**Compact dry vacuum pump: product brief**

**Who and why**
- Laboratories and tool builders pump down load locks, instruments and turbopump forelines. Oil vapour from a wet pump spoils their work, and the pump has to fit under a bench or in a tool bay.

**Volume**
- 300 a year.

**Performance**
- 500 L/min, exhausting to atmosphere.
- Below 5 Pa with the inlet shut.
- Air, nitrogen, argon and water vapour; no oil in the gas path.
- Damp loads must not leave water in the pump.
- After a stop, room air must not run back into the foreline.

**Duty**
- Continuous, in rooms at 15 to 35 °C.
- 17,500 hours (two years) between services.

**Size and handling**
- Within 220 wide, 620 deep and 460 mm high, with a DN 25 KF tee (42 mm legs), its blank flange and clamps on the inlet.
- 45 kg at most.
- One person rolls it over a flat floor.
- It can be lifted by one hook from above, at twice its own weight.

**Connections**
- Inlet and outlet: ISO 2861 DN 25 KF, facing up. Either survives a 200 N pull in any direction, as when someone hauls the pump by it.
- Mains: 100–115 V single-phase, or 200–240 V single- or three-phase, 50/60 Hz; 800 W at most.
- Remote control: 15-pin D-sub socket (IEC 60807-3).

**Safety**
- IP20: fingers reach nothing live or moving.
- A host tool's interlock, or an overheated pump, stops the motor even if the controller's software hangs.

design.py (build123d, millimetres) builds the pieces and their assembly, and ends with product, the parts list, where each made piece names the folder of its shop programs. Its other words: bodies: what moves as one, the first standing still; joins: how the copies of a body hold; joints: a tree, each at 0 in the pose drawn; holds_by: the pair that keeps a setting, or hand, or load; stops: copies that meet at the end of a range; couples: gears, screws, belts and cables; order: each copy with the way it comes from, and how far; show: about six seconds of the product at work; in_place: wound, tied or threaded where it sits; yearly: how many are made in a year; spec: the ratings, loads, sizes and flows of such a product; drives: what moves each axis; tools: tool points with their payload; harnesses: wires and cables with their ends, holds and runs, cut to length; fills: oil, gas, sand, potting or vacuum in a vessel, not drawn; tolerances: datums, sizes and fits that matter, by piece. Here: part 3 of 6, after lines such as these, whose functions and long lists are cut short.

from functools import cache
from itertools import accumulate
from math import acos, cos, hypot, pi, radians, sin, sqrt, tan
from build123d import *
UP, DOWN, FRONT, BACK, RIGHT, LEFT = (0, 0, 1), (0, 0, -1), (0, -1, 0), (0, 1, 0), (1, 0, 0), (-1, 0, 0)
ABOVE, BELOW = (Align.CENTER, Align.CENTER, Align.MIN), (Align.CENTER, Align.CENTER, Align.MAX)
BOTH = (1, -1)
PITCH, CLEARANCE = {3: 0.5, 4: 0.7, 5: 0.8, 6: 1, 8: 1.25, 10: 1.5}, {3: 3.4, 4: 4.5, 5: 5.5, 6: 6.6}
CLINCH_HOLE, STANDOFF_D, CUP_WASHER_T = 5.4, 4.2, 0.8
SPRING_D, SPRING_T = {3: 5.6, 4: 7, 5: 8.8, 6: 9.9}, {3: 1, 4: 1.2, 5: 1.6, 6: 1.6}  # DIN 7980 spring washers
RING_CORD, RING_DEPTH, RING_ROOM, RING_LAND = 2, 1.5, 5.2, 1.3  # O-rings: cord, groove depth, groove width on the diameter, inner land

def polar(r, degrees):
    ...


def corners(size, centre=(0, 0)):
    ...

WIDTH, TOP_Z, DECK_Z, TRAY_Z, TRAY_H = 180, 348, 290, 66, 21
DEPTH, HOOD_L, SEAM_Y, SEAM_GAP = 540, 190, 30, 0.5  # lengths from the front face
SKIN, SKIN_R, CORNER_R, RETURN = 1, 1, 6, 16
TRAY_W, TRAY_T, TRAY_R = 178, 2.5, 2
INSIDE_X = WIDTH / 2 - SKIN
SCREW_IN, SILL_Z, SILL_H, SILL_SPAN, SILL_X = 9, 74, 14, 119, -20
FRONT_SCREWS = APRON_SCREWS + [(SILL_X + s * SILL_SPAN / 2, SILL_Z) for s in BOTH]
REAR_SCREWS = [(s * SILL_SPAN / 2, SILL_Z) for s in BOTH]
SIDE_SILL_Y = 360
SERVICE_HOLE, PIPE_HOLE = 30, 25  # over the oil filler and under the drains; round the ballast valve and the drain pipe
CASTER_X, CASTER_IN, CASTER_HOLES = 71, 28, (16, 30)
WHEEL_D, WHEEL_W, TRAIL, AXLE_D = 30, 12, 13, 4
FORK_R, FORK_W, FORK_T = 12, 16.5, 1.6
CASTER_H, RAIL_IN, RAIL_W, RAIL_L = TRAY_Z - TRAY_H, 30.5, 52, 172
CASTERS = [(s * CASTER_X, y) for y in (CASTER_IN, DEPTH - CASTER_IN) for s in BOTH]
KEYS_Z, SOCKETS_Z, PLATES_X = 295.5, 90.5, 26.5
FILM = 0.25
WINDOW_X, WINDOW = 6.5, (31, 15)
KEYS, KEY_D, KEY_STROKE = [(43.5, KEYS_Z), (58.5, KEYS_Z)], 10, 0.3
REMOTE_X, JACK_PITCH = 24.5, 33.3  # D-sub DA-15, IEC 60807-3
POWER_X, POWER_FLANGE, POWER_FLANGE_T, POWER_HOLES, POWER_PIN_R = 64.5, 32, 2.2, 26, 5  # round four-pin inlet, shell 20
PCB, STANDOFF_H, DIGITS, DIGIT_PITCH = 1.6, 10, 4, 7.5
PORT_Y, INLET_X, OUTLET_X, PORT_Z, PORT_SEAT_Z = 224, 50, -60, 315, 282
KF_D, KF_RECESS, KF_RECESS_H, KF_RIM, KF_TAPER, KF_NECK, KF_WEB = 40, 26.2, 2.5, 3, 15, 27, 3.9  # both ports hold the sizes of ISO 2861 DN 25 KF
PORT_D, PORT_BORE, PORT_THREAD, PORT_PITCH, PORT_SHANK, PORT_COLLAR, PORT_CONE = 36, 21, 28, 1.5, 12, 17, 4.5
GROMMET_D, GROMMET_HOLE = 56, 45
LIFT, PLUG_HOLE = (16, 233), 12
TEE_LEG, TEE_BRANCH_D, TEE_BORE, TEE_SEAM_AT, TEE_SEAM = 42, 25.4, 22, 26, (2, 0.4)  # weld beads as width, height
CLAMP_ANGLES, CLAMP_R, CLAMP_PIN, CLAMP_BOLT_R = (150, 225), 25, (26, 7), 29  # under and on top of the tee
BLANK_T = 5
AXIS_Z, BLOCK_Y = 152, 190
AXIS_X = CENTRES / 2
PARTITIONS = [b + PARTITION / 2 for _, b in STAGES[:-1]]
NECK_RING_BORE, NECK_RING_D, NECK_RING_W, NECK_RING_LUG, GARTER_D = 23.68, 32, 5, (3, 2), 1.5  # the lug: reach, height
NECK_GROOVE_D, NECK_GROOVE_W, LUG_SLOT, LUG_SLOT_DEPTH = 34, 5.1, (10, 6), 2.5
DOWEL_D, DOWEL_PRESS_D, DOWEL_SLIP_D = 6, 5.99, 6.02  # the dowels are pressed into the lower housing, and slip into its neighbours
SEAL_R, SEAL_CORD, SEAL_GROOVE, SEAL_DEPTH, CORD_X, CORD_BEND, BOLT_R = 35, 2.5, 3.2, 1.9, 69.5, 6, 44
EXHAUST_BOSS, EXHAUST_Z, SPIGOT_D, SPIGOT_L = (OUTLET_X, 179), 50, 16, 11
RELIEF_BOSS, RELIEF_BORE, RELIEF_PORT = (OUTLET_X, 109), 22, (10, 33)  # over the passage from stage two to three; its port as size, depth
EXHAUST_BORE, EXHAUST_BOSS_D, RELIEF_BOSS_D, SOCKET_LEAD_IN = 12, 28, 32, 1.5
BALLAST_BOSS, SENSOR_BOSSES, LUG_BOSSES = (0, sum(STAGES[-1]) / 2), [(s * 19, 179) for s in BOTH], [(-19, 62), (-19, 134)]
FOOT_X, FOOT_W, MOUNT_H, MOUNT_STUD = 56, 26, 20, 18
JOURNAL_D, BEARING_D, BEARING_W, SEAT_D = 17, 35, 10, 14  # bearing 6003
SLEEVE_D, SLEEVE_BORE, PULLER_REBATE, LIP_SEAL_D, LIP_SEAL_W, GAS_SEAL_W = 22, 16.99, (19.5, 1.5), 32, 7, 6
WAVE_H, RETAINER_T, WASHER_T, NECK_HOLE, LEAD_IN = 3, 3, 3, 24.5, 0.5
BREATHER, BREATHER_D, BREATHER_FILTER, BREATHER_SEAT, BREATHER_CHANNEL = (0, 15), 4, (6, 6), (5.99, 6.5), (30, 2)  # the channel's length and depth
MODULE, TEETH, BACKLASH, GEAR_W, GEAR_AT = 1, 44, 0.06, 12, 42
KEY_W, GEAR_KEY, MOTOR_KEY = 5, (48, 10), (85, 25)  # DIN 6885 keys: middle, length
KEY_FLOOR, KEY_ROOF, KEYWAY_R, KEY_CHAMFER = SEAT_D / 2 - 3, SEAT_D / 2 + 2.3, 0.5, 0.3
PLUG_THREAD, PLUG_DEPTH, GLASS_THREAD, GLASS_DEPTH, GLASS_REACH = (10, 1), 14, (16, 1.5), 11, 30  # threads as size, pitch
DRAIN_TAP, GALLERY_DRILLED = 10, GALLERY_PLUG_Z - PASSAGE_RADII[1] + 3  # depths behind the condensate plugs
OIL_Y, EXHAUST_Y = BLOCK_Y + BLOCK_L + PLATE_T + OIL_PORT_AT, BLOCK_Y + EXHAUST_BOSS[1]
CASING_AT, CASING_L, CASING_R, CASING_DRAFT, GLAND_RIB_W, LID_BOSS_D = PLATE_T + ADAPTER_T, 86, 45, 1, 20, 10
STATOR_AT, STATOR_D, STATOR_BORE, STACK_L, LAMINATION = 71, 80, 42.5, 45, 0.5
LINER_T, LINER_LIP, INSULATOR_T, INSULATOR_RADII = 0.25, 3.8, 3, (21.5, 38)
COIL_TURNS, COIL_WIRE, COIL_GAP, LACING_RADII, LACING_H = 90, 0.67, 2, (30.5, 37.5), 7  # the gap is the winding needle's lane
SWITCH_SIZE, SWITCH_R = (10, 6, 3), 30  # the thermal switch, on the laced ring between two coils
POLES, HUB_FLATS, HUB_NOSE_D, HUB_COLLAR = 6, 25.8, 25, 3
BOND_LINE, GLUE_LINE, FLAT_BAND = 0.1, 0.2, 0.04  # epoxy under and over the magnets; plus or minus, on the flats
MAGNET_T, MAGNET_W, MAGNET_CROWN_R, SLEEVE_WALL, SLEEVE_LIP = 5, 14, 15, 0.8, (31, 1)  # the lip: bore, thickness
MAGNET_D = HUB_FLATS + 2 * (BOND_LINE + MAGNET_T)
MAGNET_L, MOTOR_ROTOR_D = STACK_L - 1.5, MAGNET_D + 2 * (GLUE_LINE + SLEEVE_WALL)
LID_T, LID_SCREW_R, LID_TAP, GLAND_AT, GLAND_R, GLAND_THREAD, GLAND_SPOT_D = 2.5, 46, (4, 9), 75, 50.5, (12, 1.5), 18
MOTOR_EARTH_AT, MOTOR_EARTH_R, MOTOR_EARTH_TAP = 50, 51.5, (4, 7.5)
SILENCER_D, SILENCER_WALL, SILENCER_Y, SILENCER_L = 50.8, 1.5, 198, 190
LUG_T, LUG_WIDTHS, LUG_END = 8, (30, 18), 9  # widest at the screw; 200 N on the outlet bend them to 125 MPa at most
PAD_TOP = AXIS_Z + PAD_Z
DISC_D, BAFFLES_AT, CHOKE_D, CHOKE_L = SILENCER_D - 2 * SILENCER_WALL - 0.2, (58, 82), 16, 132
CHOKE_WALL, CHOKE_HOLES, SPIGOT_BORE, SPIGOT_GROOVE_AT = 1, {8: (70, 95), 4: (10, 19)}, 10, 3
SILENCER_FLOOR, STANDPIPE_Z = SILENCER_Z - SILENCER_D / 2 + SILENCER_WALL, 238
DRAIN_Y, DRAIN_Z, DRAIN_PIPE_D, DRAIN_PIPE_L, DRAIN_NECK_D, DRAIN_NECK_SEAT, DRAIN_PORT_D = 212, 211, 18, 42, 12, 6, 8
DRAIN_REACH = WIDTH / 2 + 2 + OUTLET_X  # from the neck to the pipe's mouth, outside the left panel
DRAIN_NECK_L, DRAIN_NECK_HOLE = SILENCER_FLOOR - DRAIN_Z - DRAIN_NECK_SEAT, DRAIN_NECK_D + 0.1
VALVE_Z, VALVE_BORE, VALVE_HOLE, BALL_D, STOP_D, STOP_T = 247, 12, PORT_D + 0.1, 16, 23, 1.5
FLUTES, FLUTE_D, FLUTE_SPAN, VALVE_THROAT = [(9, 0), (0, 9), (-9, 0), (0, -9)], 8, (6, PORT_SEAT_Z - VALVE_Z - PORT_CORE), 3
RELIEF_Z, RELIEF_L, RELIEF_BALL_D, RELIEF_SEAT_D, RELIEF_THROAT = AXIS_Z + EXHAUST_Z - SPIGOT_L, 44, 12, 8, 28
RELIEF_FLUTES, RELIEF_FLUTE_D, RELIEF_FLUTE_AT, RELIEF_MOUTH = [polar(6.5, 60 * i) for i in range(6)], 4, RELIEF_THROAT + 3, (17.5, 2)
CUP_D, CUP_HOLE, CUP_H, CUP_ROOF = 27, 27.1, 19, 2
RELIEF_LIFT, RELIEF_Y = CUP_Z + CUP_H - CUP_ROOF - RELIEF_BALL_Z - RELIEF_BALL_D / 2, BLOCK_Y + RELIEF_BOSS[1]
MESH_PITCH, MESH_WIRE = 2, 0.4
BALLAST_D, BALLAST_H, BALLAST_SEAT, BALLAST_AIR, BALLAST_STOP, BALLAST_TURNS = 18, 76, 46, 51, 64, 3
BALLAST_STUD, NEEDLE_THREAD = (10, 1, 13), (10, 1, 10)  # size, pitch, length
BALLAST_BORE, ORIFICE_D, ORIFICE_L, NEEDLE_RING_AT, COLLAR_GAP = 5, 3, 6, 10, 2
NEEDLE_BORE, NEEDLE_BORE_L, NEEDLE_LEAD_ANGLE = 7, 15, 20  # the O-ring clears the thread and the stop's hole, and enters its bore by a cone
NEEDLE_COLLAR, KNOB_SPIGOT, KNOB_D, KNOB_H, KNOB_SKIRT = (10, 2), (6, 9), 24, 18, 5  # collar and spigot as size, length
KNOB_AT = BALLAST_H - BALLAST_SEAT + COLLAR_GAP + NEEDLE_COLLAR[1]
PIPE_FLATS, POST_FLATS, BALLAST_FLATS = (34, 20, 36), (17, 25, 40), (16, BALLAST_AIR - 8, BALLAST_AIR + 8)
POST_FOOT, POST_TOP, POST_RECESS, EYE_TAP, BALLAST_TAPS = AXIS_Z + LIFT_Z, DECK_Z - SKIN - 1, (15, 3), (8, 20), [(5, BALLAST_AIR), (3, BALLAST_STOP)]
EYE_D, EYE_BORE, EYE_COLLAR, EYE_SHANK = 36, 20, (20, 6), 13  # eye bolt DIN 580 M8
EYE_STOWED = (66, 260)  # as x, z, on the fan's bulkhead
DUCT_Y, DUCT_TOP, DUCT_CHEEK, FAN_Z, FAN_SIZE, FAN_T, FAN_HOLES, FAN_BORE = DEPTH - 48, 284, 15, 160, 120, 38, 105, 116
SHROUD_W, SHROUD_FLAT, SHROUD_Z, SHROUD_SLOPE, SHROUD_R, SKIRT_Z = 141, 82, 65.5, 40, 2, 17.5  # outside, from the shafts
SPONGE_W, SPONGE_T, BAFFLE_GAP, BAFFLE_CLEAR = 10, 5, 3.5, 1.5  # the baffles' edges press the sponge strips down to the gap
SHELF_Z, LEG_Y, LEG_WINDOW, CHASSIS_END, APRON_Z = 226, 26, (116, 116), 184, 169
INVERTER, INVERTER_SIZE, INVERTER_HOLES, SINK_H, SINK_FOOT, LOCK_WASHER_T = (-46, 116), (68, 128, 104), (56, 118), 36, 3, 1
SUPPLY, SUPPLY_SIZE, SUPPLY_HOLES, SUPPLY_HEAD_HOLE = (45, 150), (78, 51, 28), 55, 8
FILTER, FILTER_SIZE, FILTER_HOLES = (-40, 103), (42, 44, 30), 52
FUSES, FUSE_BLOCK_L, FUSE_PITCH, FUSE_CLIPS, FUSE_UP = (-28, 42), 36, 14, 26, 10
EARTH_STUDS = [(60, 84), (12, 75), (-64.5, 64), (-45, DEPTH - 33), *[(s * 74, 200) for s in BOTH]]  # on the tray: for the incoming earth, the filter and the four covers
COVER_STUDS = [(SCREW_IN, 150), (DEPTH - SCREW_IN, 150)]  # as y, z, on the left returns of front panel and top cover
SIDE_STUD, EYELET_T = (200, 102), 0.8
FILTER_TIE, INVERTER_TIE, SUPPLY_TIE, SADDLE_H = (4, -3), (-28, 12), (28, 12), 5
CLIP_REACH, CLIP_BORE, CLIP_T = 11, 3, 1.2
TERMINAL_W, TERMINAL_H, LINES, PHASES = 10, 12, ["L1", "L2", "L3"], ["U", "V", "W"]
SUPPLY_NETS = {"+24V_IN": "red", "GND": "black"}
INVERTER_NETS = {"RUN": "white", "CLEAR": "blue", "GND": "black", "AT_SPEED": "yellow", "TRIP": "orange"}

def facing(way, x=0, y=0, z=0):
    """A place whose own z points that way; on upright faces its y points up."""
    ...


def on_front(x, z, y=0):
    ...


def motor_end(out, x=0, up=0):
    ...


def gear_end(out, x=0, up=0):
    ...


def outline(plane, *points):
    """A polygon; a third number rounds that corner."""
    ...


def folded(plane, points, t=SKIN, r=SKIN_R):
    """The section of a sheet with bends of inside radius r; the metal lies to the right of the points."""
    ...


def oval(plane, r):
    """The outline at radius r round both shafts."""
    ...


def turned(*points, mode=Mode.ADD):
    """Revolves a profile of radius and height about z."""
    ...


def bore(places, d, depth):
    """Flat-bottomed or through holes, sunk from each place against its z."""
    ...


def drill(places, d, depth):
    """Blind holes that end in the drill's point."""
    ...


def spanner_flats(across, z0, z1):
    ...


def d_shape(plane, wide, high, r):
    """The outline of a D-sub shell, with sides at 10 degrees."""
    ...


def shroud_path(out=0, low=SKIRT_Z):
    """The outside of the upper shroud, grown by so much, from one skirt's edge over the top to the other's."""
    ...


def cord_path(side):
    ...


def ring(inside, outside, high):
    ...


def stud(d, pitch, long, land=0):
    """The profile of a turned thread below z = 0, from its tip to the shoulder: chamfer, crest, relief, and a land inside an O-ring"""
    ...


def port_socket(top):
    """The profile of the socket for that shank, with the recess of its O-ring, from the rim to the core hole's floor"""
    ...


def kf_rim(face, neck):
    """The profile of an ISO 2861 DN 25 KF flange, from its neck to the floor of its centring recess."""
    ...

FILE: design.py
def make_silencer_shell():
    """Lies along its z with its y upward"""
    with BuildPart() as shell:
        Cylinder(SILENCER_D / 2, SILENCER_L, align=ABOVE)
        Hole(SILENCER_D / 2 - SILENCER_WALL)
        bore([facing(FRONT, z=PORT_Y - SILENCER_Y)], VALVE_HOLE, SILENCER_D)
        for y, d in ((EXHAUST_Y, SPIGOT_D), (RELIEF_Y, CUP_HOLE), (DRAIN_Y, DRAIN_NECK_HOLE)):
            bore([facing(BACK, z=y - SILENCER_Y)], d, SILENCER_D)
    return shell.part


def make_silencer_cap():
    with BuildPart() as cap:
        Cylinder(DISC_D / 2, SILENCER_WALL, align=ABOVE)
    return cap.part


def make_silencer_baffle():
    with BuildPart() as baffle:
        Cylinder(DISC_D / 2, SILENCER_WALL, align=ABOVE)
        Hole(CHOKE_D / 2 + 0.05)
        with Locations((0, -DISC_D / 2)):  # condensate notch
            Hole(2)
    return baffle.part


def make_choke_tube():
    """Gas enters by the wide holes in the rear room; the narrow ones open on the resonator between the baffles."""
    with BuildPart() as tube:
        Cylinder(CHOKE_D / 2, CHOKE_L, align=ABOVE)
        Hole(CHOKE_D / 2 - CHOKE_WALL)
        for d, heights in CHOKE_HOLES.items():
            bore([facing(RIGHT, CHOKE_D, 0, z) for z in heights], d, 2 * CHOKE_D)
    return tube.part


def plug_end(socket_d, play):
    """The profile of a nose that plugs into a socket on an O-ring, from z = 0 up: lead-in and groove."""
    r, root, low = (socket_d - play) / 2, socket_d / 2 - RING_DEPTH, SPIGOT_GROOVE_AT
    return (r - LEAD_IN, 0), (r, 1), (r, low), (root, low), (root, low + RING_ROOM / 2), (r, low + RING_ROOM / 2)


def make_silencer_spigot():
    """Plugs into the exhaust boss, and stands in the silencer above the condensate."""
    inner, nose, high = SPIGOT_BORE / 2, plug_end(SPIGOT_D, 0.06), STANDPIPE_Z - AXIS_Z - EXHAUST_Z + SPIGOT_L
    with BuildPart() as spigot:
        turned((inner, 0), *nose, (nose[-1][0], high), (inner, high))
    return spigot.part


def make_drain_neck():
    """Welded into the drain pipe, then from inside flush into the silencer's floor"""
    return ring(DRAIN_NECK_D - 2 * SILENCER_WALL, DRAIN_NECK_D, DRAIN_NECK_L)


def make_drain_pipe():
    """Leads the silencer's condensate out through the left panel; z = 0 is its plugged mouth"""
    r, (size, pitch) = DRAIN_PIPE_D / 2, PLUG_THREAD
    with BuildPart() as pipe:
        turned((0, -DRAIN_PIPE_L), (r - 1, -DRAIN_PIPE_L), (r, 1 - DRAIN_PIPE_L), (r, -1), (r - 1, 0), (0, 0))
        drill([(0, 0, 0)], size - pitch, DRAIN_REACH + DRAIN_PORT_D / 2 + 1)
        bore([(0, 0, 0)], size, DRAIN_TAP)
        bore([facing(BACK, 0, r, -DRAIN_REACH)], DRAIN_NECK_HOLE, r - DRAIN_NECK_SEAT)
        bore([facing(BACK, 0, r, -DRAIN_REACH)], DRAIN_PORT_D, r)
    return pipe.part


def make_silencer_lug():
    far, (wide, narrow) = OUTLET_X - LUG_BOSSES[0][0] - LUG_END, LUG_WIDTHS
    with BuildPart() as lug:
        extrude(outline(Plane.XY, (LUG_END, -wide / 2, 4), (LUG_END, wide / 2, 4), (far, narrow / 2, 4), (far, -narrow / 2, 4)), LUG_T)
        Hole(3)
    return lug.part


def ball_seat(ball_d, throat_d, throat_l, top):
    """The profile from the top of a ball's guide, down its 90 degree seat, to the throat's mouth at z = 0."""
    guide, r = ball_d / 2 + 0.25, throat_d / 2
    return (guide, top), (guide, throat_l + guide - r), (r, throat_l), (r, 0)


def make_check_valve_body():
    """Welded through the top of the silencer; the gas passes the lifted ball in four flutes"""
    foot, floor = FLUTE_SPAN
    with BuildPart() as body:
        turned((PORT_D / 2 - 3, 0), (PORT_D / 2, 3), *port_socket(PORT_SEAT_Z - VALVE_Z), *ball_seat(BALL_D, VALVE_BORE, VALVE_THROAT, floor))
        bore([(*p, floor) for p in FLUTES], FLUTE_D, floor - foot)
    return body.part


def make_relief_valve_body():
    """Floats on two O-rings between housing and silencer, so that they need not be quite in line"""
    nose, (mouth, deep) = plug_end(RELIEF_BORE, 0.15), RELIEF_MOUTH
    with BuildPart() as body:
        turned(*nose, *[(r, RELIEF_L - z) for r, z in nose[::-1]], (mouth / 2, RELIEF_L), (mouth / 2, RELIEF_L - deep),
               *ball_seat(RELIEF_BALL_D, RELIEF_SEAT_D, RELIEF_THROAT, RELIEF_L - deep))
        bore([(*p, RELIEF_L) for p in RELIEF_FLUTES], RELIEF_FLUTE_D, RELIEF_L - RELIEF_FLUTE_AT)
    return body.part


def make_relief_valve_cup():
    """Welded through the floor of the silencer; its pierced roof stops the ball"""
    r, out, roof = RELIEF_BORE / 2, CUP_D / 2, CUP_H - CUP_ROOF
    with BuildPart() as cup:
        turned((0, roof), (r, roof), (r, SOCKET_LEAD_IN), (r + SOCKET_LEAD_IN * tan(radians(30)), 0), (out - 0.3, 0), (out, 0.3), (out, CUP_H - LEAD_IN), (out - LEAD_IN, CUP_H), (0, CUP_H))
        bore([(*p, CUP_H) for p in RELIEF_FLUTES], RELIEF_FLUTE_D, CUP_ROOF)
    return cup.part


def make_ball_stop():
    """A three-armed star tacked into the outlet flange"""
    r = PORT_BORE / 2 + 0.95
    with BuildPart() as stop:
        with BuildSketch():
            Circle(4)
            with PolarLocations(r / 2, 3):
                Rectangle(r + 1, 3.5)
            Circle(r, mode=Mode.INTERSECT)
        extrude(amount=STOP_T)
    return stop.part

def make_ballast_valve_body():
    """Leads air from the filter past the needle to the last stage's inlet"""
    r, (size, pitch, deep), tip = BALLAST_D / 2, NEEDLE_THREAD, BALLAST_STUD[2]
    seal, core, mouth = NEEDLE_BORE / 2, (size - pitch) / 2, BALLAST_SEAT + NEEDLE_BORE_L
    cone = (core - seal) / tan(radians(NEEDLE_LEAD_ANGLE))
    with BuildPart() as body:
        turned((0, -tip), *stud(*BALLAST_STUD, RING_LAND), (r - 0.3, 0), (r, 0.3), (r, BALLAST_H - 0.5), (r - 0.5, BALLAST_H), (0, BALLAST_H))
        drill([facing(DOWN, z=-tip)], BALLAST_BORE, tip + BALLAST_SEAT - ORIFICE_L)
        turned((0, BALLAST_SEAT), (seal, BALLAST_SEAT), (seal, mouth), (core, mouth + cone), (core, BALLAST_H), (0, BALLAST_H), mode=Mode.SUBTRACT)
        for d, depth in ((size, deep), (ORIFICE_D, BALLAST_H)):
            bore([(0, 0, BALLAST_H)], d, depth)
        spanner_flats(*BALLAST_FLATS)
        for d, z in BALLAST_TAPS:
            bore([facing(BACK, 0, r, z)], d, r)
    return body.part


def make_ballast_needle():
    """Its 60 degree cone shuts on the seat at z = 0; a set screw in the waist keeps it from coming out; the knob is pressed on its knurled spigot"""
    top, waist, stem, root = KNOB_AT - NEEDLE_COLLAR[1], BALLAST_STOP - BALLAST_SEAT - 1.5 - BALLAST_TURNS, 3.45, 2.3
    collar, spigot, end = NEEDLE_COLLAR[0] / 2, KNOB_SPIGOT[0] / 2, KNOB_AT + KNOB_SPIGOT[1]
    size, pitch, deep = NEEDLE_THREAD
    screw = [(r, top + z) for r, z in stud(size, pitch, deep + 1)]
    low, up = NEEDLE_RING_AT - 1, NEEDLE_RING_AT + 1
    with BuildPart() as needle:
        turned((0, -sqrt(3) / 2), (1, -sqrt(3) / 2), (2, sqrt(3) / 2), (2, low - 2), (stem, low - 1), (stem, low), (root, low), (root, up), (stem, up), (stem, waist), (root, waist),
               (root, screw[0][1]), *screw, (collar - 0.3, top), (collar, top + 0.3), (collar, KNOB_AT), (spigot, KNOB_AT), (spigot, end - LEAD_IN), (spigot - LEAD_IN, end), (0, end))
    return needle.part


# ---- Bought: fasteners, bearings and seals

def shank(d, length):
    return (0, -length), (0.39 * d, -length), (d / 2, 0.11 * d - length), (d / 2, 0)


def hexagon(across, z0, z1, mode=Mode.ADD):
    with BuildSketch(Plane.XY.offset(z0)) as sketch:
        RegularPolygon(across / 2, 6, major_radius=False)
    extrude(sketch.sketch, z1 - z0, mode=mode)


def make_cap_screw(d, length):
    """ISO 4762"""
    head, key = {4: (7, 3), 5: (8.5, 4), 6: (10, 5)}[d]
    with BuildPart() as screw:
        turned(*shank(d, length), (head / 2, 0), (head / 2, 0.9 * d), (head / 2 - 0.09 * d, d), (0, d))
        hexagon(key, 0.45 * d, d, Mode.SUBTRACT)
    return screw.part


def make_pan_screw(d, length):
    """ISO 7045"""
    head, high = {3: (5.6, 2.4), 4: (8, 3.1)}[d]
    with BuildPart() as screw:
        turned(*shank(d, length), (head / 2, 0), (head / 2, high, 0.55 * high), (0, high))
        with Locations((0, 0, high)), PolarLocations(0, 2, angular_range=180):
            Box(0.55 * head, 0.2 * d, 0.6 * high, align=BELOW, mode=Mode.SUBTRACT)
    return screw.part


def make_button_screw(length):
    """ISO 7380 M4"""
    with BuildPart() as screw:
        turned(*shank(4, length), (3.8, 0), (3.8, 0.4), (2.6, 2.2, 2), (0, 2.2))
        hexagon(2.5, 0.9, 2.2, Mode.SUBTRACT)
    return screw.part


def make_set_screw(d, length):
    """ISO 4026"""
    with BuildPart() as screw:
        turned(*shank(d, length), (0, 0))
        hexagon(d / 2, -length / 3, 0, Mode.SUBTRACT)
    return screw.part


def make_stud(d, length):
    """DIN 976"""
    with BuildPart() as rod:
        turned(*shank(d, length), (0, 0))
    return rod.part


def make_spring_washer(d):
    """DIN 7980, pressed flat."""
    return ring(d + 0.1, SPRING_D[d], SPRING_T[d])


def make_nut(d):
    """ISO 4032; from M6 on an ISO 7040 with its nylon collar."""
    across, high = {3: (5.5, 2.4), 4: (7, 3.2), 6: (10, 5.2), 8: (13, 6.8)}[d]
    with BuildPart() as nut:
        hexagon(across, 0, high)
        if d >= 6:
            turned((0, high), (0.47 * across, high), (0.4 * across, high + 0.3 * d), (0, high + 0.3 * d))
        Hole(d / 2)
    return nut.part


def make_eye_bolt():
    """DIN 580"""
    collar, high = EYE_COLLAR
    with BuildPart() as bolt:
        turned(*shank(EYE_TAP[0], EYE_SHANK), (collar / 2, 0), (collar / 2, high / 2), (collar / 2 - 3, high), (0, high))
        with Locations(facing(RIGHT, z=EYE_D / 2 + 0.5)):
            Torus((EYE_D + EYE_BORE) / 4, (EYE_D - EYE_BORE) / 4)
    return bolt.part


def make_clinch_nut():
    with BuildPart() as nut:
        turned((2, -0.9), (CLINCH_HOLE / 2, -0.9), (CLINCH_HOLE / 2, 0), (3.95, 0), (3.95, 2), (2, 2))
    return nut.part


def make_earth_stud():
    with BuildPart() as stud:
        turned((0, 0), (2, 0), (2, 11.5), (1.55, 12), (0, 12))
    return stud.part


def make_dowel():
    with BuildPart() as pin:
        Cylinder(DOWEL_D / 2, 16, align=ABOVE)
        chamfer(pin.edges().filter_by(GeomType.CIRCLE), 0.6)
    return pin.part


def make_parallel_key(length):
    with BuildPart() as key:
        with BuildSketch():
            SlotOverall(length, KEY_W, rotation=90)
        extrude(amount=KEY_W)
        chamfer(key.edges().filter_by(Plane.XY), KEY_CHAMFER)
    return key.part


def make_bearing_inner_ring():
    with BuildPart() as inner:
        add(ring(JOURNAL_D, 22.8, BEARING_W))
        with Locations((0, 0, BEARING_W / 2)):
            Torus((JOURNAL_D + BEARING_D) / 4, 2.42, mode=Mode.SUBTRACT)
    return inner.part


def make_bearing_outer_ring():
    """With the ring of balls, and with shields, which only the greased pair has"""
    r, w = BEARING_D / 2, BEARING_W
    with BuildPart() as outer:
        turned((11.5, 0.3), (15, 0.3), (15, 0), (r, 0), (r, w), (15, w), (15, w - 0.3), (11.5, w - 0.3))
        with Locations((0, 0, w / 2)):
            Torus((JOURNAL_D + BEARING_D) / 4, 2.4)
    return outer.part


def make_wave_spring():
    """Three waves, drawn 0.2 higher than they sit; their 120 N keep the fixed bearing seated against 38 N of gas thrust."""
    r, wide, t, waves = BEARING_D / 2 - 1.25, 2, 0.65, 3
    swing = (WAVE_H + 0.2 - t) / 2
    with BuildPart() as wave:
        for i in range(13):
            with BuildSketch(Plane.XZ.rotated((0, 0, 30 * i / waves))):
                with Locations((r, t / 2 + swing * (1 + sin(radians(30 * i))))):
                    Rectangle(wide, t)
        loft()
    with BuildPart() as spring:
        with PolarLocations(0, waves):
            add(wave.part)
    return spring.part


def make_locknut():
    """KM3, M17 x 1"""
    with BuildPart() as nut:
        turned((JOURNAL_D / 2, 0), (12, 0), (14, 1.2), (14, 5), (JOURNAL_D / 2, 5))
        with PolarLocations(14, 4):
            Box(4, 4, 5, align=ABOVE, mode=Mode.SUBTRACT)
    return nut.part


def make_lip_seal(w, lip):
    """z = 0 is its back, from which the lip reaches so far."""
    r, out = SLEEVE_D / 2, LIP_SEAL_D / 2
    with BuildPart() as seal:
        turned((r + 1, 0), (out, 0), (out, w), (out - 1.5, w), (out - 1.5, 2), (r + 2, 2), (r + 1.2, lip), (r - 0.15, lip), (r - 0.15, lip - 1.5), (r + 1, 1.5))
    return seal.part


def make_neck_ring():
    """One half; the halves butt, and their lugs lie in the slot between the shafts and keep the ring from turning"""
    r, out, half, groove, (reach, high) = NECK_RING_BORE / 2, NECK_RING_D / 2, NECK_RING_W / 2, GARTER_D / 2, NECK_RING_LUG
    side = [(r, half), (out, half), (out, groove), (out - GARTER_D, groove)]
    with BuildPart() as segment:
        revolve(outline(Plane.XZ, *side, *[(x, -z) for x, z in side[::-1]]), Axis.Z, 180)
        with Locations((out, 0, groove)):
            Box(2 * reach, high, half - groove, align=(Align.CENTER, Align.MIN, Align.MIN))
    return segment.part


def make_garter_spring():
    return make_o_ring(NECK_RING_D - 2 * GARTER_D, GARTER_D)


def make_sponge_strip(long):
    """It lies along x and sticks with its face at z = 0"""
    with BuildPart() as strip:
        Box(long, SPONGE_W, SPONGE_T, align=ABOVE)
    return strip.part


def make_shroud_strip():
    """A sponge strip as it sticks round the lower shroud"""
    with BuildPart() as strip:
        extrude(folded(Plane.XZ, shroud_path(SPONGE_T), SPONGE_T, SHROUD_R + SKIN), SPONGE_W / 2, both=True)
    return strip.part


def make_o_ring(inside, cord=RING_CORD):
    with BuildPart() as seal:
        Torus((inside + cord) / 2, cord / 2)
    return seal.part


def make_end_seal():
    """An O-ring as it lies in its oval groove."""
    with BuildPart() as seal:
        with BuildSketch(Plane(facing(RIGHT, AXIS_X, SEAL_R))):
            Circle(SEAL_CORD / 2)
        sweep(path=oval(Plane.XY, SEAL_R).wire())
    return seal.part


def make_split_seal():
    with BuildPart() as cord:
        with BuildSketch(Plane(on_front(AXIS_X + SEAL_R, 0))):
            Circle(RING_CORD / 2)
        sweep(path=cord_path(1))
    return cord.part


def make_oil_plug():
    with BuildPart() as plug:
        turned((0, -8), (4.4, -8), (5, -7.4), (5, 0), (7, 0), (7, 3), (0, 3))
        hexagon(5, -2, 3, Mode.SUBTRACT)
    return plug.part


def make_sight_glass():
    with BuildPart() as glass:
        hexagon(19, 0, 6)
        Cylinder(8, 8, align=BELOW)
        bore([facing(UP, z=6)], 12, 1.5)
        bore([facing(DOWN, z=-8)], 11, 9)
    return glass.part


def make_valve_ball(d):
    with BuildPart() as ball:
        Sphere(d / 2)
    return ball.part


def make_inlet_strainer():
    """The inlet's centring ring, with a wire mesh that keeps debris out of the rotors' gaps; it comes out with the clamp"""
    count = round(PORT_BORE / MESH_PITCH)
    with BuildPart() as strainer:
        add(make_centring_ring())
        Cylinder(KF_RECESS / 2, MESH_WIRE, align=ABOVE)
        with Locations(*[p for p in GridLocations(MESH_PITCH, MESH_PITCH, count, count) if p.position.length < PORT_BORE / 2 - 0.5]):
            Box(MESH_PITCH - MESH_WIRE, MESH_PITCH - MESH_WIRE, MESH_WIRE, align=ABOVE, mode=Mode.SUBTRACT)
    return strainer.part


def make_breather_filter():
    with BuildPart() as filter_:
        Cylinder(BREATHER_FILTER[0] / 2, BREATHER_FILTER[1], align=ABOVE)
        chamfer(filter_.edges().filter_by(GeomType.CIRCLE), 0.3)
    return filter_.part


def make_ballast_filter():
    with BuildPart() as filter_:
        turned((0, -4), (2.5, -4), (2.5, 0), (3.8, 0), (3.8, 4), (3, 14), (0, 14))
        hexagon(8, 0, 4)
        Hole(1)
    return filter_.part


def make_ballast_knob():
    """Its skirt covers the hot valve body down to the deck's grommet; with the needle at 95 C its grip stays near 60 C. z = 0 seats on the needle's collar"""
    r, hole, room, top = KNOB_D / 2, (KNOB_SPIGOT[0] - 0.08) / 2, BALLAST_D / 2 + 1.5, KNOB_H - KNOB_SKIRT
    with BuildPart() as knob:
        turned((0, KNOB_SPIGOT[1] + 1), (hole, KNOB_SPIGOT[1] + 1), (hole, 0), (room, 0), (room, -KNOB_SKIRT), (r, -KNOB_SKIRT), (r, top, 1.5), (0, top))
        with Locations((0, 0, 2)), PolarLocations(r + 1, 12):
            Cylinder(2, top, align=ABOVE, mode=Mode.SUBTRACT)
    return knob.part


def make_vibration_mount():
    with BuildPart() as mount:
        turned(*shank(6, MOUNT_STUD), (12.5, 0), (12.5, 2), (10.5, MOUNT_H / 2, 25), (12.5, MOUNT_H - 2), (12.5, MOUNT_H),
               *[(r, MOUNT_H - z) for r, z in shank(6, MOUNT_STUD)[::-1]])
    return mount.part


# ---- Bought: magnets, fan and electrics

def make_magnet():
    """Stands where a jig holds it on the hub's flat at +x while its bond cures; its crown is rounder than the sleeve, so that it still clears when it lies 0.5 to one side."""
    with BuildPart() as magnet:
        with BuildSketch():
            with Locations((MAGNET_D / 2 - MAGNET_CROWN_R, 0)):
                Circle(MAGNET_CROWN_R)
            with Locations((HUB_FLATS / 2 + BOND_LINE, 0)):
                Rectangle(MAGNET_D, MAGNET_W, align=(Align.MIN, Align.CENTER), mode=Mode.INTERSECT)
        extrude(amount=MAGNET_L)
    return magnet.part


def make_thermal_switch():
    with BuildPart() as switch:
        Box(*SWITCH_SIZE, align=ABOVE)
        fillet(switch.edges().filter_by(Axis.X), 1)
    return switch.part


def make_fan_frame():
    with BuildPart() as frame:
        with BuildSketch(Plane.XY, Plane.XY.offset(FAN_T - 4)):
            RectangleRounded(FAN_SIZE, FAN_SIZE, 7)
        extrude(amount=4)
        Cylinder(FAN_SIZE / 2 - 0.2, FAN_T, align=ABOVE)
        with PolarLocations(FAN_HOLES / sqrt(2), 4, start_angle=45):
            Cylinder(4.5, FAN_T, align=ABOVE)
            Box(16, 2.5, FAN_T, align=(Align.MAX, Align.CENTER, Align.MIN))
            Hole(2.25)
        Hole(FAN_BORE / 2)
        with Locations((0, 0, FAN_T)):
            Cylinder(24, 3, align=BELOW)
            Cylinder(8, FAN_T - 6, align=BELOW)
            with PolarLocations(41, 4, start_angle=45):
                Box(36, 4, 3, align=BELOW)
    return frame.part


def make_fan_impeller():
    with BuildPart() as blade:
        for r, chord, angle in ((18, 30, 48), (FAN_BORE / 2, 44, 30)):
            with BuildSketch(Plane(facing(RIGHT, r, 0, FAN_T / 2 - 2))):
                Rectangle(chord, 1.6, rotation=angle)
        loft(ruled=True)
        Cylinder(FAN_BORE / 2 - 1.5, FAN_T, align=ABOVE, mode=Mode.INTERSECT)
    with BuildPart() as impeller:
        turned((0, 2), (24, 2, 3), (24, FAN_T - 4), (8.05, FAN_T - 4), (8.05, 5.9), (0, 5.9))
        with PolarLocations(0, 7):
            add(blade.part)
    return impeller.part


def make_terminal_block(pitch, poles):
    """Push-in terminals: a round mouth at z = 0 and a release slot for each pole."""
    with BuildPart() as block:
        Box(len(poles) * pitch, TERMINAL_W, TERMINAL_H, align=BELOW)
        with GridLocations(pitch, 0, len(poles), 1):
            Cylinder(min(pitch / 3, 2.5), 9, align=BELOW, mode=Mode.SUBTRACT)
            with Locations((0, 3.7)):
                Box(pitch / 2, 1.2, 3, align=BELOW, mode=Mode.SUBTRACT)
    return block.part


def make_inverter_heat_sink():
    wide, long, _ = INVERTER_SIZE
    with BuildPart() as sink:
        Box(wide, long, SINK_FOOT, align=ABOVE)
        Box(wide, long - 22, SINK_H, align=ABOVE)
        with Locations((0, 0, SINK_FOOT)), GridLocations(6.6, 0, 10, 1):
            Box(5, long, SINK_H - 8, align=ABOVE, mode=Mode.SUBTRACT)
        bore([(*p, SINK_FOOT) for p in corners(INVERTER_HOLES)], 4.5, SINK_FOOT)
    return sink.part


def make_inverter():
    """Mains and motor terminals on the lower step, signal terminals on the upper."""
    wide, half, high = INVERTER_SIZE[0], INVERTER_SIZE[1] / 2 - 11, INVERTER_SIZE[2] - SINK_H
    with BuildPart() as case:
        extrude(outline(Plane.YZ, (-half, 0), (half, 0), (half, high, 3), (30 - half, high, 3), (30 - half, 38), (12 - half, 38), (12 - half, 7), (-half, 7)), wide / 2, both=True)
        with Locations(*[(s * wide / 2, 15, high / 2) for s in BOTH]), GridLocations(0, 6, 1, 10):
            Box(3, 2.5, high - 24, mode=Mode.SUBTRACT)
    return case.part


def make_power_supply():
    half, deep, high = SUPPLY_SIZE[0] / 2, *SUPPLY_SIZE[1:]
    with BuildPart() as supply:
        extrude(outline(Plane.XZ, (-half, 0), (half, 0), (half, high, 1), (12 - half, high, 1), (12 - half, 6), (-half, 6)), deep / 2, both=True)
        with Locations((-4, 0, high)), GridLocations(7, 22, 6, 2):
            Box(3, 17, 2, mode=Mode.SUBTRACT)
        bore([facing(DOWN, s * SUPPLY_HOLES / 2) for s in BOTH], 3, 5.5)
    return supply.part


def make_mains_filter():
    wide, long, high = FILTER_SIZE
    with BuildPart() as filter_:
        extrude(outline(Plane.XZ, (-wide / 2, 0), (wide / 2, 0), (wide / 2, high, 3), (-wide / 2, high, 3)), long / 2, both=True)
        with BuildSketch():
            RectangleRounded(FILTER_HOLES + 10, long, 3)
        extrude(amount=1)
        Box(wide - 2, long + 2 * TERMINAL_W, 8, align=ABOVE)
        bore([(s * FILTER_HOLES / 2, 0, 1) for s in BOTH], 5, 1)
    return filter_.part


def make_fuse_block():
    with BuildPart() as block:
        Box(FUSE_BLOCK_L, 3 * FUSE_PITCH, 5, align=ABOVE)
        with Locations((0, 0, FUSE_UP - 8)), GridLocations(FUSE_CLIPS, FUSE_PITCH, 2, 3):
            Box(5, 7.2, 8, align=ABOVE, mode=Mode.SUBTRACT)
        bore([(0, s * FUSE_PITCH / 2, 5) for s in BOTH], 4.5, 5)
    return block.part


def make_fuse_clip():
    """Its origin lies on the fuse's axis."""
    with BuildPart() as clip:
        extrude(folded(Plane.YZ, [(3.6, 3), (3.6, -8), (-3.6, -8), (-3.6, 3)], 0.5, 0.5), 2.5, both=True)
    return clip.part


def make_fuse():
    with BuildPart() as fuse:
        turned((0, -16), (3.15, -16), (3.15, -10), (2.9, -10), (2.9, 10), (3.15, 10), (3.15, 16), (0, 16))
    return fuse.part


def make_temperature_sensor():
    with BuildPart() as sensor:
        turned(*shank(4, 6), (2.5, 0), (2.5, 10), (0, 10))
        hexagon(8, 0, 4)
    return sensor.part


def make_block_thermostat():
    with BuildPart() as thermostat:
        turned(*shank(4, 6), (4.5, 0), (4.5, 10, 1), (0, 10))
        hexagon(10, 0, 7)
    return thermostat.part


def make_cable_gland():
    with BuildPart() as gland:
        turned((0, -8), (6, -8), (6, 5.5), (8.4, 5.5), (8.4, 16), (6, 22), (0, 22))
        hexagon(15, 0, 3.5)
        Hole(3.25)
    return gland.part


def make_tie_mount():
    with BuildPart() as mount:
        Box(19, 19, 1.5, align=ABOVE)
        Box(6, 10, SADDLE_H, align=ABOVE)
        with Locations((0, 0, 1.5)):
            Box(6, 5, 2, align=ABOVE, mode=Mode.SUBTRACT)
    return mount.part


def make_cable_clip():
    """A lined steel band, folded round the lead and under a screw at the origin."""
    r = CLIP_BORE / 2 + CLIP_T
    with BuildPart() as clip:
        extrude(outline(Plane.XY, (CLIP_REACH, -5), (CLIP_REACH, 5), (-5, 5, 4), (-5, -5, 4)), CLIP_T)
        with Locations(on_front(CLIP_REACH, r)):
            Cylinder(r, 10)
            Hole(CLIP_BORE / 2)
        Hole(CLEARANCE[5] / 2)
    return clip.part


def make_grommet(hole, inside):
    """For a hole in the skin, with a tapered lip that snaps through; z = 0 is the sheet's upper face."""
    r, lip, barb = hole / 2, hole / 2 + 2.5, hole / 2 + 1.2
    with BuildPart() as grommet:
        turned((inside / 2, -SKIN - 3, 0.8), (r - 0.5, -SKIN - 3), (barb, -SKIN - 0.8), (barb, -SKIN), (r, -SKIN), (r, 0), (lip, 0), (lip, 2, 1.5), (inside / 2, 2, 0.8))
    return grommet.part


def make_blind_grommet(sheet):
    """Shuts a service hole in sheet of this thickness; z = 0 is the sheet's outer face."""
    r, lip, barb = SERVICE_HOLE / 2, SERVICE_HOLE / 2 + 2, SERVICE_HOLE / 2 + 1.2
    with BuildPart() as grommet:
        turned((0, 0), (r - 2.5, 0), (r - 2.5, -sheet - 3), (r - 0.5, -sheet - 3), (barb, -sheet - 0.8), (barb, -sheet), (r, -sheet), (r, 0), (lip, 0), (lip, 2, 1.5), (0, 2))
    return grommet.part


# ---- Bought: what shows outside

def make_caster_plate():
    """With its ball race and king pin; a caster's origin is on the floor under the pin."""
    top = CASTER_H
    with BuildPart() as plate:
        with BuildSketch(Plane.XY.offset(top)):
            RectangleRounded(CASTER_HOLES[0] + 10, CASTER_HOLES[1] + 10, 4)
        extrude(amount=-2)
        turned((0, top - 2), (10.5, top - 2), (10.5, top - 5.9), (4, top - 5.9), (4, top - 7.7), (6, top - 7.7), (5, top - 10), (0, top - 10))
        bore([(*p, top) for p in corners(CASTER_HOLES)], 4.6, 2)
    return plate.part


def make_caster_fork():
    crown, axle, nose = CASTER_H - 6, WHEEL_D / 2, -FORK_R - 1
    with BuildPart() as fork:
        for wall, mode in ((0, Mode.ADD), (FORK_T, Mode.SUBTRACT)):
            with BuildSketch() as plan:
                Circle(FORK_R - wall)
                Rectangle(TRAIL + 8, FORK_W - 2 * wall, align=(Align.MIN, Align.CENTER))
                fillet([v for v in plan.vertices() if 0 < v.X < FORK_R], 2 + wall)
            extrude(amount=crown - wall, mode=mode)
        extrude(outline(Plane.XZ, (nose, crown), (nose, crown - 5), (TRAIL + 6.5, axle - 15, 5.5), (TRAIL + 3.5, crown)), FORK_W, both=True, mode=Mode.INTERSECT)
        Hole(4.05)
        bore([on_front(TRAIL, axle, -FORK_W / 2)], AXLE_D, FORK_W)
    return fork.part


def make_caster_axle():
    with BuildPart() as axle:
        Cylinder(AXLE_D / 2, FORK_W)
        with Locations(*[facing(way, z=way[2] * FORK_W / 2) for way in (UP, DOWN)]):
            Sphere(4.5, 45, align=ABOVE)
    return axle.part


def make_caster_wheel():
    r, half, eye = WHEEL_D / 2, WHEEL_W / 2, AXLE_D / 2 + 0.05
    with BuildPart() as wheel:
        turned((eye, -half - 0.4), (5, -half - 0.4), (5, -half), (r, -half, 4), (r, half, 4), (5, half), (5, half + 0.4), (eye, half + 0.4))
    return wheel.part


def make_cup_washer():
    """The screw cap snaps over its bead"""
    with BuildPart() as washer:
        turned((2.15, 0), (5.2, 0), (5.2, 1), (5.6, 1), (5.6, 1.4), (5.2, 2), (4.2, 2), (4.2, CUP_WASHER_T), (2.15, CUP_WASHER_T))
    return washer.part


def make_screw_cap():
    with BuildPart() as cap:
        turned((5.5, 0), (6.5, 0), (6.5, 4.2, 1.8), (2, 4.2), (0, 3.9), (0, 3.2), (4.6, 3.2), (5.6, 2.2), (5.6, 1), (5.2, 1), (5.2, 0.5))
    return cap.part


def make_port_grommet():
    r, out, bore_r = GROMMET_HOLE / 2, GROMMET_D / 2, PORT_D / 2 - 0.9
    with BuildPart() as grommet:
        turned((bore_r, 2.5), (r - 2, 2.5), (r - 2, -SKIN - 2.5), (r + 3, -SKIN - 2.5, 2), (r + 3, -SKIN), (r, -SKIN), (r, 0), (out, 0), (out, 2, 2), (r + 1, 4, 10), (bore_r, 4))
    return grommet.part


def make_lift_plug():
    r = PLUG_HOLE / 2
    with BuildPart() as plug:
        turned((0, -4), (r - 0.5, -4), (r + 0.6, -SKIN - 0.4), (r + 0.6, -SKIN), (r, -SKIN), (r, 0), (7, 0), (7, 3, 2.8), (1.8, 3), (1.2, 2.4), (0, 2.4))
    return plug.part


def make_dust_cap():
    r = KF_D / 2 + 0.15
    with BuildPart() as cap:
        turned((0, 0), (r, 0), (r, -4), (r + 0.8, -4, 0.5), (r + 0.8, 0.8, 1.4), (2, 0.8), (1.5, 0.5), (0, 0.5))
    return cap.part


def make_centring_ring():
    """ISO 2861 DN 25 KF"""
    half = KF_WEB / 2
    with BuildPart() as carrier:
        turned((12, -half - 2), (13, -half - 2), (13, -half), (14, -half), (14, half), (13, half), (13, half + 2), (12, half + 2))
    return carrier.part


def make_inlet_tee():
    """The foreline's tee, with three DN 25 KF flanges butt-welded on; its origin is where the branch leaves the run."""
    def leg(neck):
        r, (wide, high) = neck / 2, TEE_SEAM
        bead = (r, TEE_SEAM_AT - wide / 2), (r + high, TEE_SEAM_AT, wide), (r, TEE_SEAM_AT + wide / 2)
        return (0, 0), (r, 0), *bead, *kf_rim(TEE_LEG, neck), (0, TEE_LEG - KF_RECESS_H)

    with BuildPart() as tee:
        revolve(outline(Plane.YZ.rotated((0, 0, 180)), *leg(KF_NECK)), Axis.Z)
        mirror(about=Plane.XY)
        revolve(outline(Plane.ZY, *leg(TEE_BRANCH_D)), Axis.Y)
        fillet(tee.edges().filter_by(GeomType.BSPLINE), 5)
        Hole(TEE_BORE / 2)
        bore([facing(BACK, 0, TEE_LEG)], TEE_BORE - 0.2, TEE_LEG)
    return tee.part


def make_blank_flange():
    """Shuts the top of the tee; z = 0 is its sealing face"""
    with BuildPart() as blank:
        turned((0, -BLANK_T), (KF_NECK / 2, -BLANK_T), *kf_rim(0, KF_NECK), (0, -KF_RECESS_H))
    return blank.part


def make_clamp_jaw():
    """Half of a DN 25 KF hinged clamp; its hinge lug is at +x, its bolt lug at -x."""
    slope, half = tan(radians(KF_TAPER)), KF_WEB / 2 + KF_RIM
    with BuildPart() as jaw:
        with BuildSketch() as plan:
            Circle(CLAMP_R)
            with Locations((CLAMP_PIN[0] - 4, CLAMP_PIN[1])):
                SlotCenterToCenter(8, 9)
            with Locations((2 - CLAMP_BOLT_R, 5.5)):
                Rectangle(13, 7)
            with Locations((0, 3)):
                Rectangle(80, 30, align=(Align.CENTER, Align.MIN), mode=Mode.INTERSECT)
            fillet([v for v in plan.vertices() if v.Y > 8 and abs(hypot(v.X, v.Y) - CLAMP_R) < 0.01], 3)
        extrude(amount=8, both=True)
        turned(*[(KF_D / 2 + out, s * (half - out * slope)) for out, s in ((-6, 1), (2.2, 1), (2.2, -1), (-6, -1))], mode=Mode.SUBTRACT)
        Hole(15.5)
        with Locations((CLAMP_PIN[0] + 1, 0)):
            Box(9, 24, 3.2, mode=Mode.SUBTRACT)
        with Locations((-CLAMP_BOLT_R - 2, 0)):
            Box(9.2, 20, 5.2, mode=Mode.SUBTRACT)
        with Locations(CLAMP_PIN):
            Hole(1.5)
    return jaw.part


def make_clamp_link():
    with BuildPart() as link:
        with BuildSketch():
            with Locations((CLAMP_PIN[0], 0)):
                SlotCenterToCenter(2 * CLAMP_PIN[1], 6.6, rotation=90)
        extrude(amount=1.5, both=True)
        with Locations(*[(CLAMP_PIN[0], s * CLAMP_PIN[1]) for s in BOTH]):
            Hole(1.5)
    return link.part


def make_clamp_pin():
    with BuildPart() as pin:
        Cylinder(1.5, 16.4)
    return pin.part


def make_clamp_bolt():
    """The swing bolt with its wing nut."""
    with BuildPart() as bolt:
        turned((0, -12), (4, -12, 1), (4, -9), (2.5, -9), (2.5, 9), (4.5, 9), (3.8, 17), (2.5, 17), (2.5, 19), (0, 19))
        for s in BOTH:
            extrude(outline(Plane.YZ, (s * 3, 10), (s * 12, 15, 2), (s * 11, 22, 2), (s * 3, 16)), 1, both=True)
    return bolt.part


def make_inlet_shell():
    with BuildPart() as shell:
        with BuildSketch():
            RectangleRounded(POWER_FLANGE, POWER_FLANGE, 3)
        extrude(amount=POWER_FLANGE_T)
        turned((0, -11), (11, -11), (11, 0), (12.8, 0), (12.8, 4), (12.5, 4), (12.5, 9), (11.6, 9.6), (11.6, 12), (0, 12))
        Hole(10.2)
        bore([facing(DOWN, z=-11)], 20.8, 10)
        with Locations((0, 0, 12)):  # keyways, and the notches of the rim
            with PolarLocations(10, 1, start_angle=90):
                Box(2, 4, 9, align=BELOW, mode=Mode.SUBTRACT)
            with PolarLocations(10, 2, start_angle=230, angular_range=160):
                Box(2, 2.4, 9, align=BELOW, mode=Mode.SUBTRACT)
            with PolarLocations(11, 2, start_angle=190, angular_range=320):
                Box(3, 2.2, 1.5, align=BELOW, mode=Mode.SUBTRACT)
        bore([(*p, POWER_FLANGE_T) for p in corners((POWER_HOLES, POWER_HOLES))], 3.3, POWER_FLANGE_T)
    return shell.part


def make_inlet_insert():
    with BuildPart() as insert:
        turned((0, -14), (10.4, -14), (10.4, -3), (10.2, -3), (10.2, 0), (0, 0))
        with PolarLocations(POWER_PIN_R, 4):
            Hole(1.2)
    return insert.part


def make_inlet_pin():
    with BuildPart() as pin:
        turned((0, -19), (1.2, -19), (1.2, 8, 1), (0, 8))
    return pin.part


def make_remote_shell():
    """z = 0 is the face of its flange, behind the panel."""
    with BuildPart() as shell:
        with BuildSketch():
            RectangleRounded(39.2, 12.5, 1)
        extrude(amount=-1)
        extrude(d_shape(Plane.XY, 25.4, 7.9, 2.5), 6)
        extrude(d_shape(Plane.XY, 28, 10.6, 2.5), -4.5)
        extrude(d_shape(Plane.XY, 24.5, 7.1, 2.1), 6, both=True, mode=Mode.SUBTRACT)
        with GridLocations(JACK_PITCH, 0, 2, 1):
            Hole(1.6)
    return shell.part


def make_remote_insert():
    contacts = [((i - (n - 1) / 2) * 2.74, y) for n, y in ((8, 1.42), (7, -1.42)) for i in range(n)]
    with BuildPart() as insert:
        extrude(d_shape(Plane.XY, 24.5, 7.1, 2.1), 6, both=True)
        bore([(*p, 6) for p in contacts], 1.3, 5)
        with Locations(*[(*p, -6) for p in contacts]):
            Cylinder(0.75, 3, align=BELOW)
    return insert.part


def make_jack_post():
    with BuildPart() as post:
        hexagon(5.4, 0, 5)
        Cylinder(1.5, 6, align=BELOW)
        bore([(0, 0, 5)], 2.6, 4)
    return post.part


def make_display_digit():
    """The light guide of one sloping seven-segment digit and its point; z = 0 is the display's face."""
    slope = tan(radians(8))
    with BuildPart() as digit:
        with BuildSketch():
            with Locations(*[(y * slope, y) for y in (-4.2, 0, 4.2)]):
                Rectangle(3, 0.8)
            with Locations(*[(x + y * slope, y) for x, y in corners((4.2, 4.2))]):
                Rectangle(0.8, 3.3, rotation=-8)
            with Locations((2.9, -4.2)):
                Circle(0.5)
        extrude(amount=-1.5)
        with Locations((0, 0, -1.5)):
            Box(7, 10, 1, align=BELOW)
    return digit.part


def make_hour_display():
    with BuildPart() as display:
        Box(*WINDOW, STANDOFF_H, align=BELOW)
        with GridLocations(DIGIT_PITCH, 0, DIGITS, 1):
            add(make_display_digit(), mode=Mode.SUBTRACT)
            with Locations((0, 0, -1.5)):
                Box(7, 10, STANDOFF_H, align=BELOW, mode=Mode.SUBTRACT)
    return display.part


def make_lamp():
    """A 3 mm LED on its spacer."""
    with BuildPart() as lamp:
        turned((0, 0), (2, 0), (2, 6), (1.5, 6), (1.5, STANDOFF_H + FILM, 1.4), (0, STANDOFF_H + FILM))
    return lamp.part


def make_key_switch():
    with BuildPart() as switch:
        Box(12, 12, 3.5, align=ABOVE)
        turned((0, 2 - KEY_STROKE), (4.55, 2 - KEY_STROKE), (4.55, 3), (3.55, 3), (3.55, 3.5), (0, 3.5), mode=Mode.SUBTRACT)
    return switch.part


def make_key_plunger():
    with BuildPart() as plunger:
        turned((0, 2), (4.5, 2), (4.5, 3), (3.5, 3), (3.5, 4.3), (1.9, 4.3), (1.9, 7.3), (0, 7.3))
    return plunger.part


def make_key_cap():
    with BuildPart() as cap:
        turned((1.9, 4.3), (KEY_D / 2, 4.3), (KEY_D / 2, STANDOFF_H + 1.2, 0.7), (0, STANDOFF_H + 1.2), (0, 7.3), (1.9, 7.3))
    return cap.part


# ---- Where the repeated pieces stand
SHAFTS = [s * AXIS_X for s in BOTH]  # the drive shaft is the right one
SWIVELS = (0, -7, 0, 0)
AXLES = [Location((*p, 0), turn) * on_front(TRAIL, WHEEL_D / 2) for p, turn in zip(CASTERS, SWIVELS)]
SILLS = [Pos(SILL_X, SKIN, TRAY_Z), Location((0, DEPTH - SKIN, TRAY_Z), 180), *[Location((s * INSIDE_X, SIDE_SILL_Y, TRAY_Z), s * 90) for s in BOTH]]
CLAMPS = [Location((INLET_X, PORT_Y, PORT_Z + KF_WEB / 2 + i * (2 * TEE_LEG + KF_WEB)), angle) for i, angle in enumerate(CLAMP_ANGLES)]
EARTH_POINTS = [  # what each stud is pressed into, how thick that is, and the place on its face
    *[("Tray-1", TRAY_T, Pos(*p, TRAY_Z)) for p in EARTH_STUDS],
    *[(cover, SKIN, facing(RIGHT, SKIN - INSIDE_X, *p)) for cover, p in zip(("Front panel-1", "Top cover-1"), COVER_STUDS)],
    ("Right panel-1", SKIN, facing(LEFT, INSIDE_X, *SIDE_STUD)), ("Left panel-1", SKIN, facing(RIGHT, -INSIDE_X, *SIDE_STUD))]

CAPPED_SCREWS = [*[on_front(*p) for p in FRONT_SCREWS], *[facing(BACK, x, DEPTH, z) for x, z in REAR_SCREWS]]
MOTOR = motor_end(STATOR_AT, AXIS_X)
THERMAL_SWITCH = MOTOR * Pos(-SWITCH_R, 0, STACK_L + INSULATOR_T + LACING_H)
MOTOR_EARTH = motor_end(CASING_AT, AXIS_X) * facing(LEFT, -MOTOR_EARTH_R, 0, MOTOR_EARTH_AT)
DRIVEN_GEAR = gear_end(GEAR_AT, -AXIS_X) * Rot(0, 0, 180 / TEETH)
GLAND = motor_end(CASING_AT, AXIS_X) * facing(LEFT, -GLAND_R, 0, GLAND_AT)
SENSOR, THERMOSTAT = [Pos(x, BLOCK_Y + y, PAD_TOP) for x, y in SENSOR_BOSSES]
NECK_RINGS = [facing(way, x, BLOCK_Y + y - (NECK_GROOVE_W - NECK_RING_W) / 2, AXIS_Z) for x, way in zip(SHAFTS, (BACK, FRONT)) for y in PARTITIONS]
SHROUDS = [Pos(0, BLOCK_Y, AXIS_Z) * Rot(0, turn, 0) for turn in (0, 180)]
LIFTING_EYE = on_front(*EYE_STOWED, DUCT_Y)
DRAIN_MOUTH = facing(LEFT, OUTLET_X - DRAIN_REACH, DRAIN_Y, DRAIN_Z)
CLIPS = [Pos(x, BLOCK_Y + y, PAD_TOP + LUG_T) for x, y in LUG_BOSSES]
INLET_PINS = [on_front(POWER_X, SOCKETS_Z, -2) * Pos(*polar(POWER_PIN_R, 90 * i)) for i in range(4)]
AT_FUSES, AT_FILTER, AT_INVERTER, AT_SUPPLY = Pos(*FUSES, TRAY_Z), Pos(*FILTER, TRAY_Z), Pos(*INVERTER, SHELF_Z + SINK_H), Pos(*SUPPLY, SHELF_Z + SKIN)
TERMINALS = {  # each unit's blocks, line side first: the place of the mouths, their pitch, and the poles along the place's x
    "Fuse": [(AT_FUSES * Location((s * (FUSE_BLOCK_L + TERMINAL_W) / 2, 0, TERMINAL_H), 90), FUSE_PITCH, LINES) for s in BOTH],
    "Filter": [(AT_FILTER * Pos(0, -s * (FILTER_SIZE[1] + TERMINAL_W) / 2, 8 + TERMINAL_H), 10, [*LINES, "PE"]) for s in BOTH],
    "Inverter power": [(AT_INVERTER * on_front(0, 12, 11 - INVERTER_SIZE[1] / 2), 8, ["E", *PHASES, *LINES, "PE"])],
    "Inverter signal": [(AT_INVERTER * on_front(0, 43, 29 - INVERTER_SIZE[1] / 2), 5, ["TH1", "TH2", "+10V", "AI", "AO", *INVERTER_NETS])],
    "Supply": [(AT_SUPPLY * Location((7 - SUPPLY_SIZE[0] / 2, 0, 6 + TERMINAL_H), -90), 7.5, ["L1", "L2", "PE", *reversed(SUPPLY_NETS)])]}
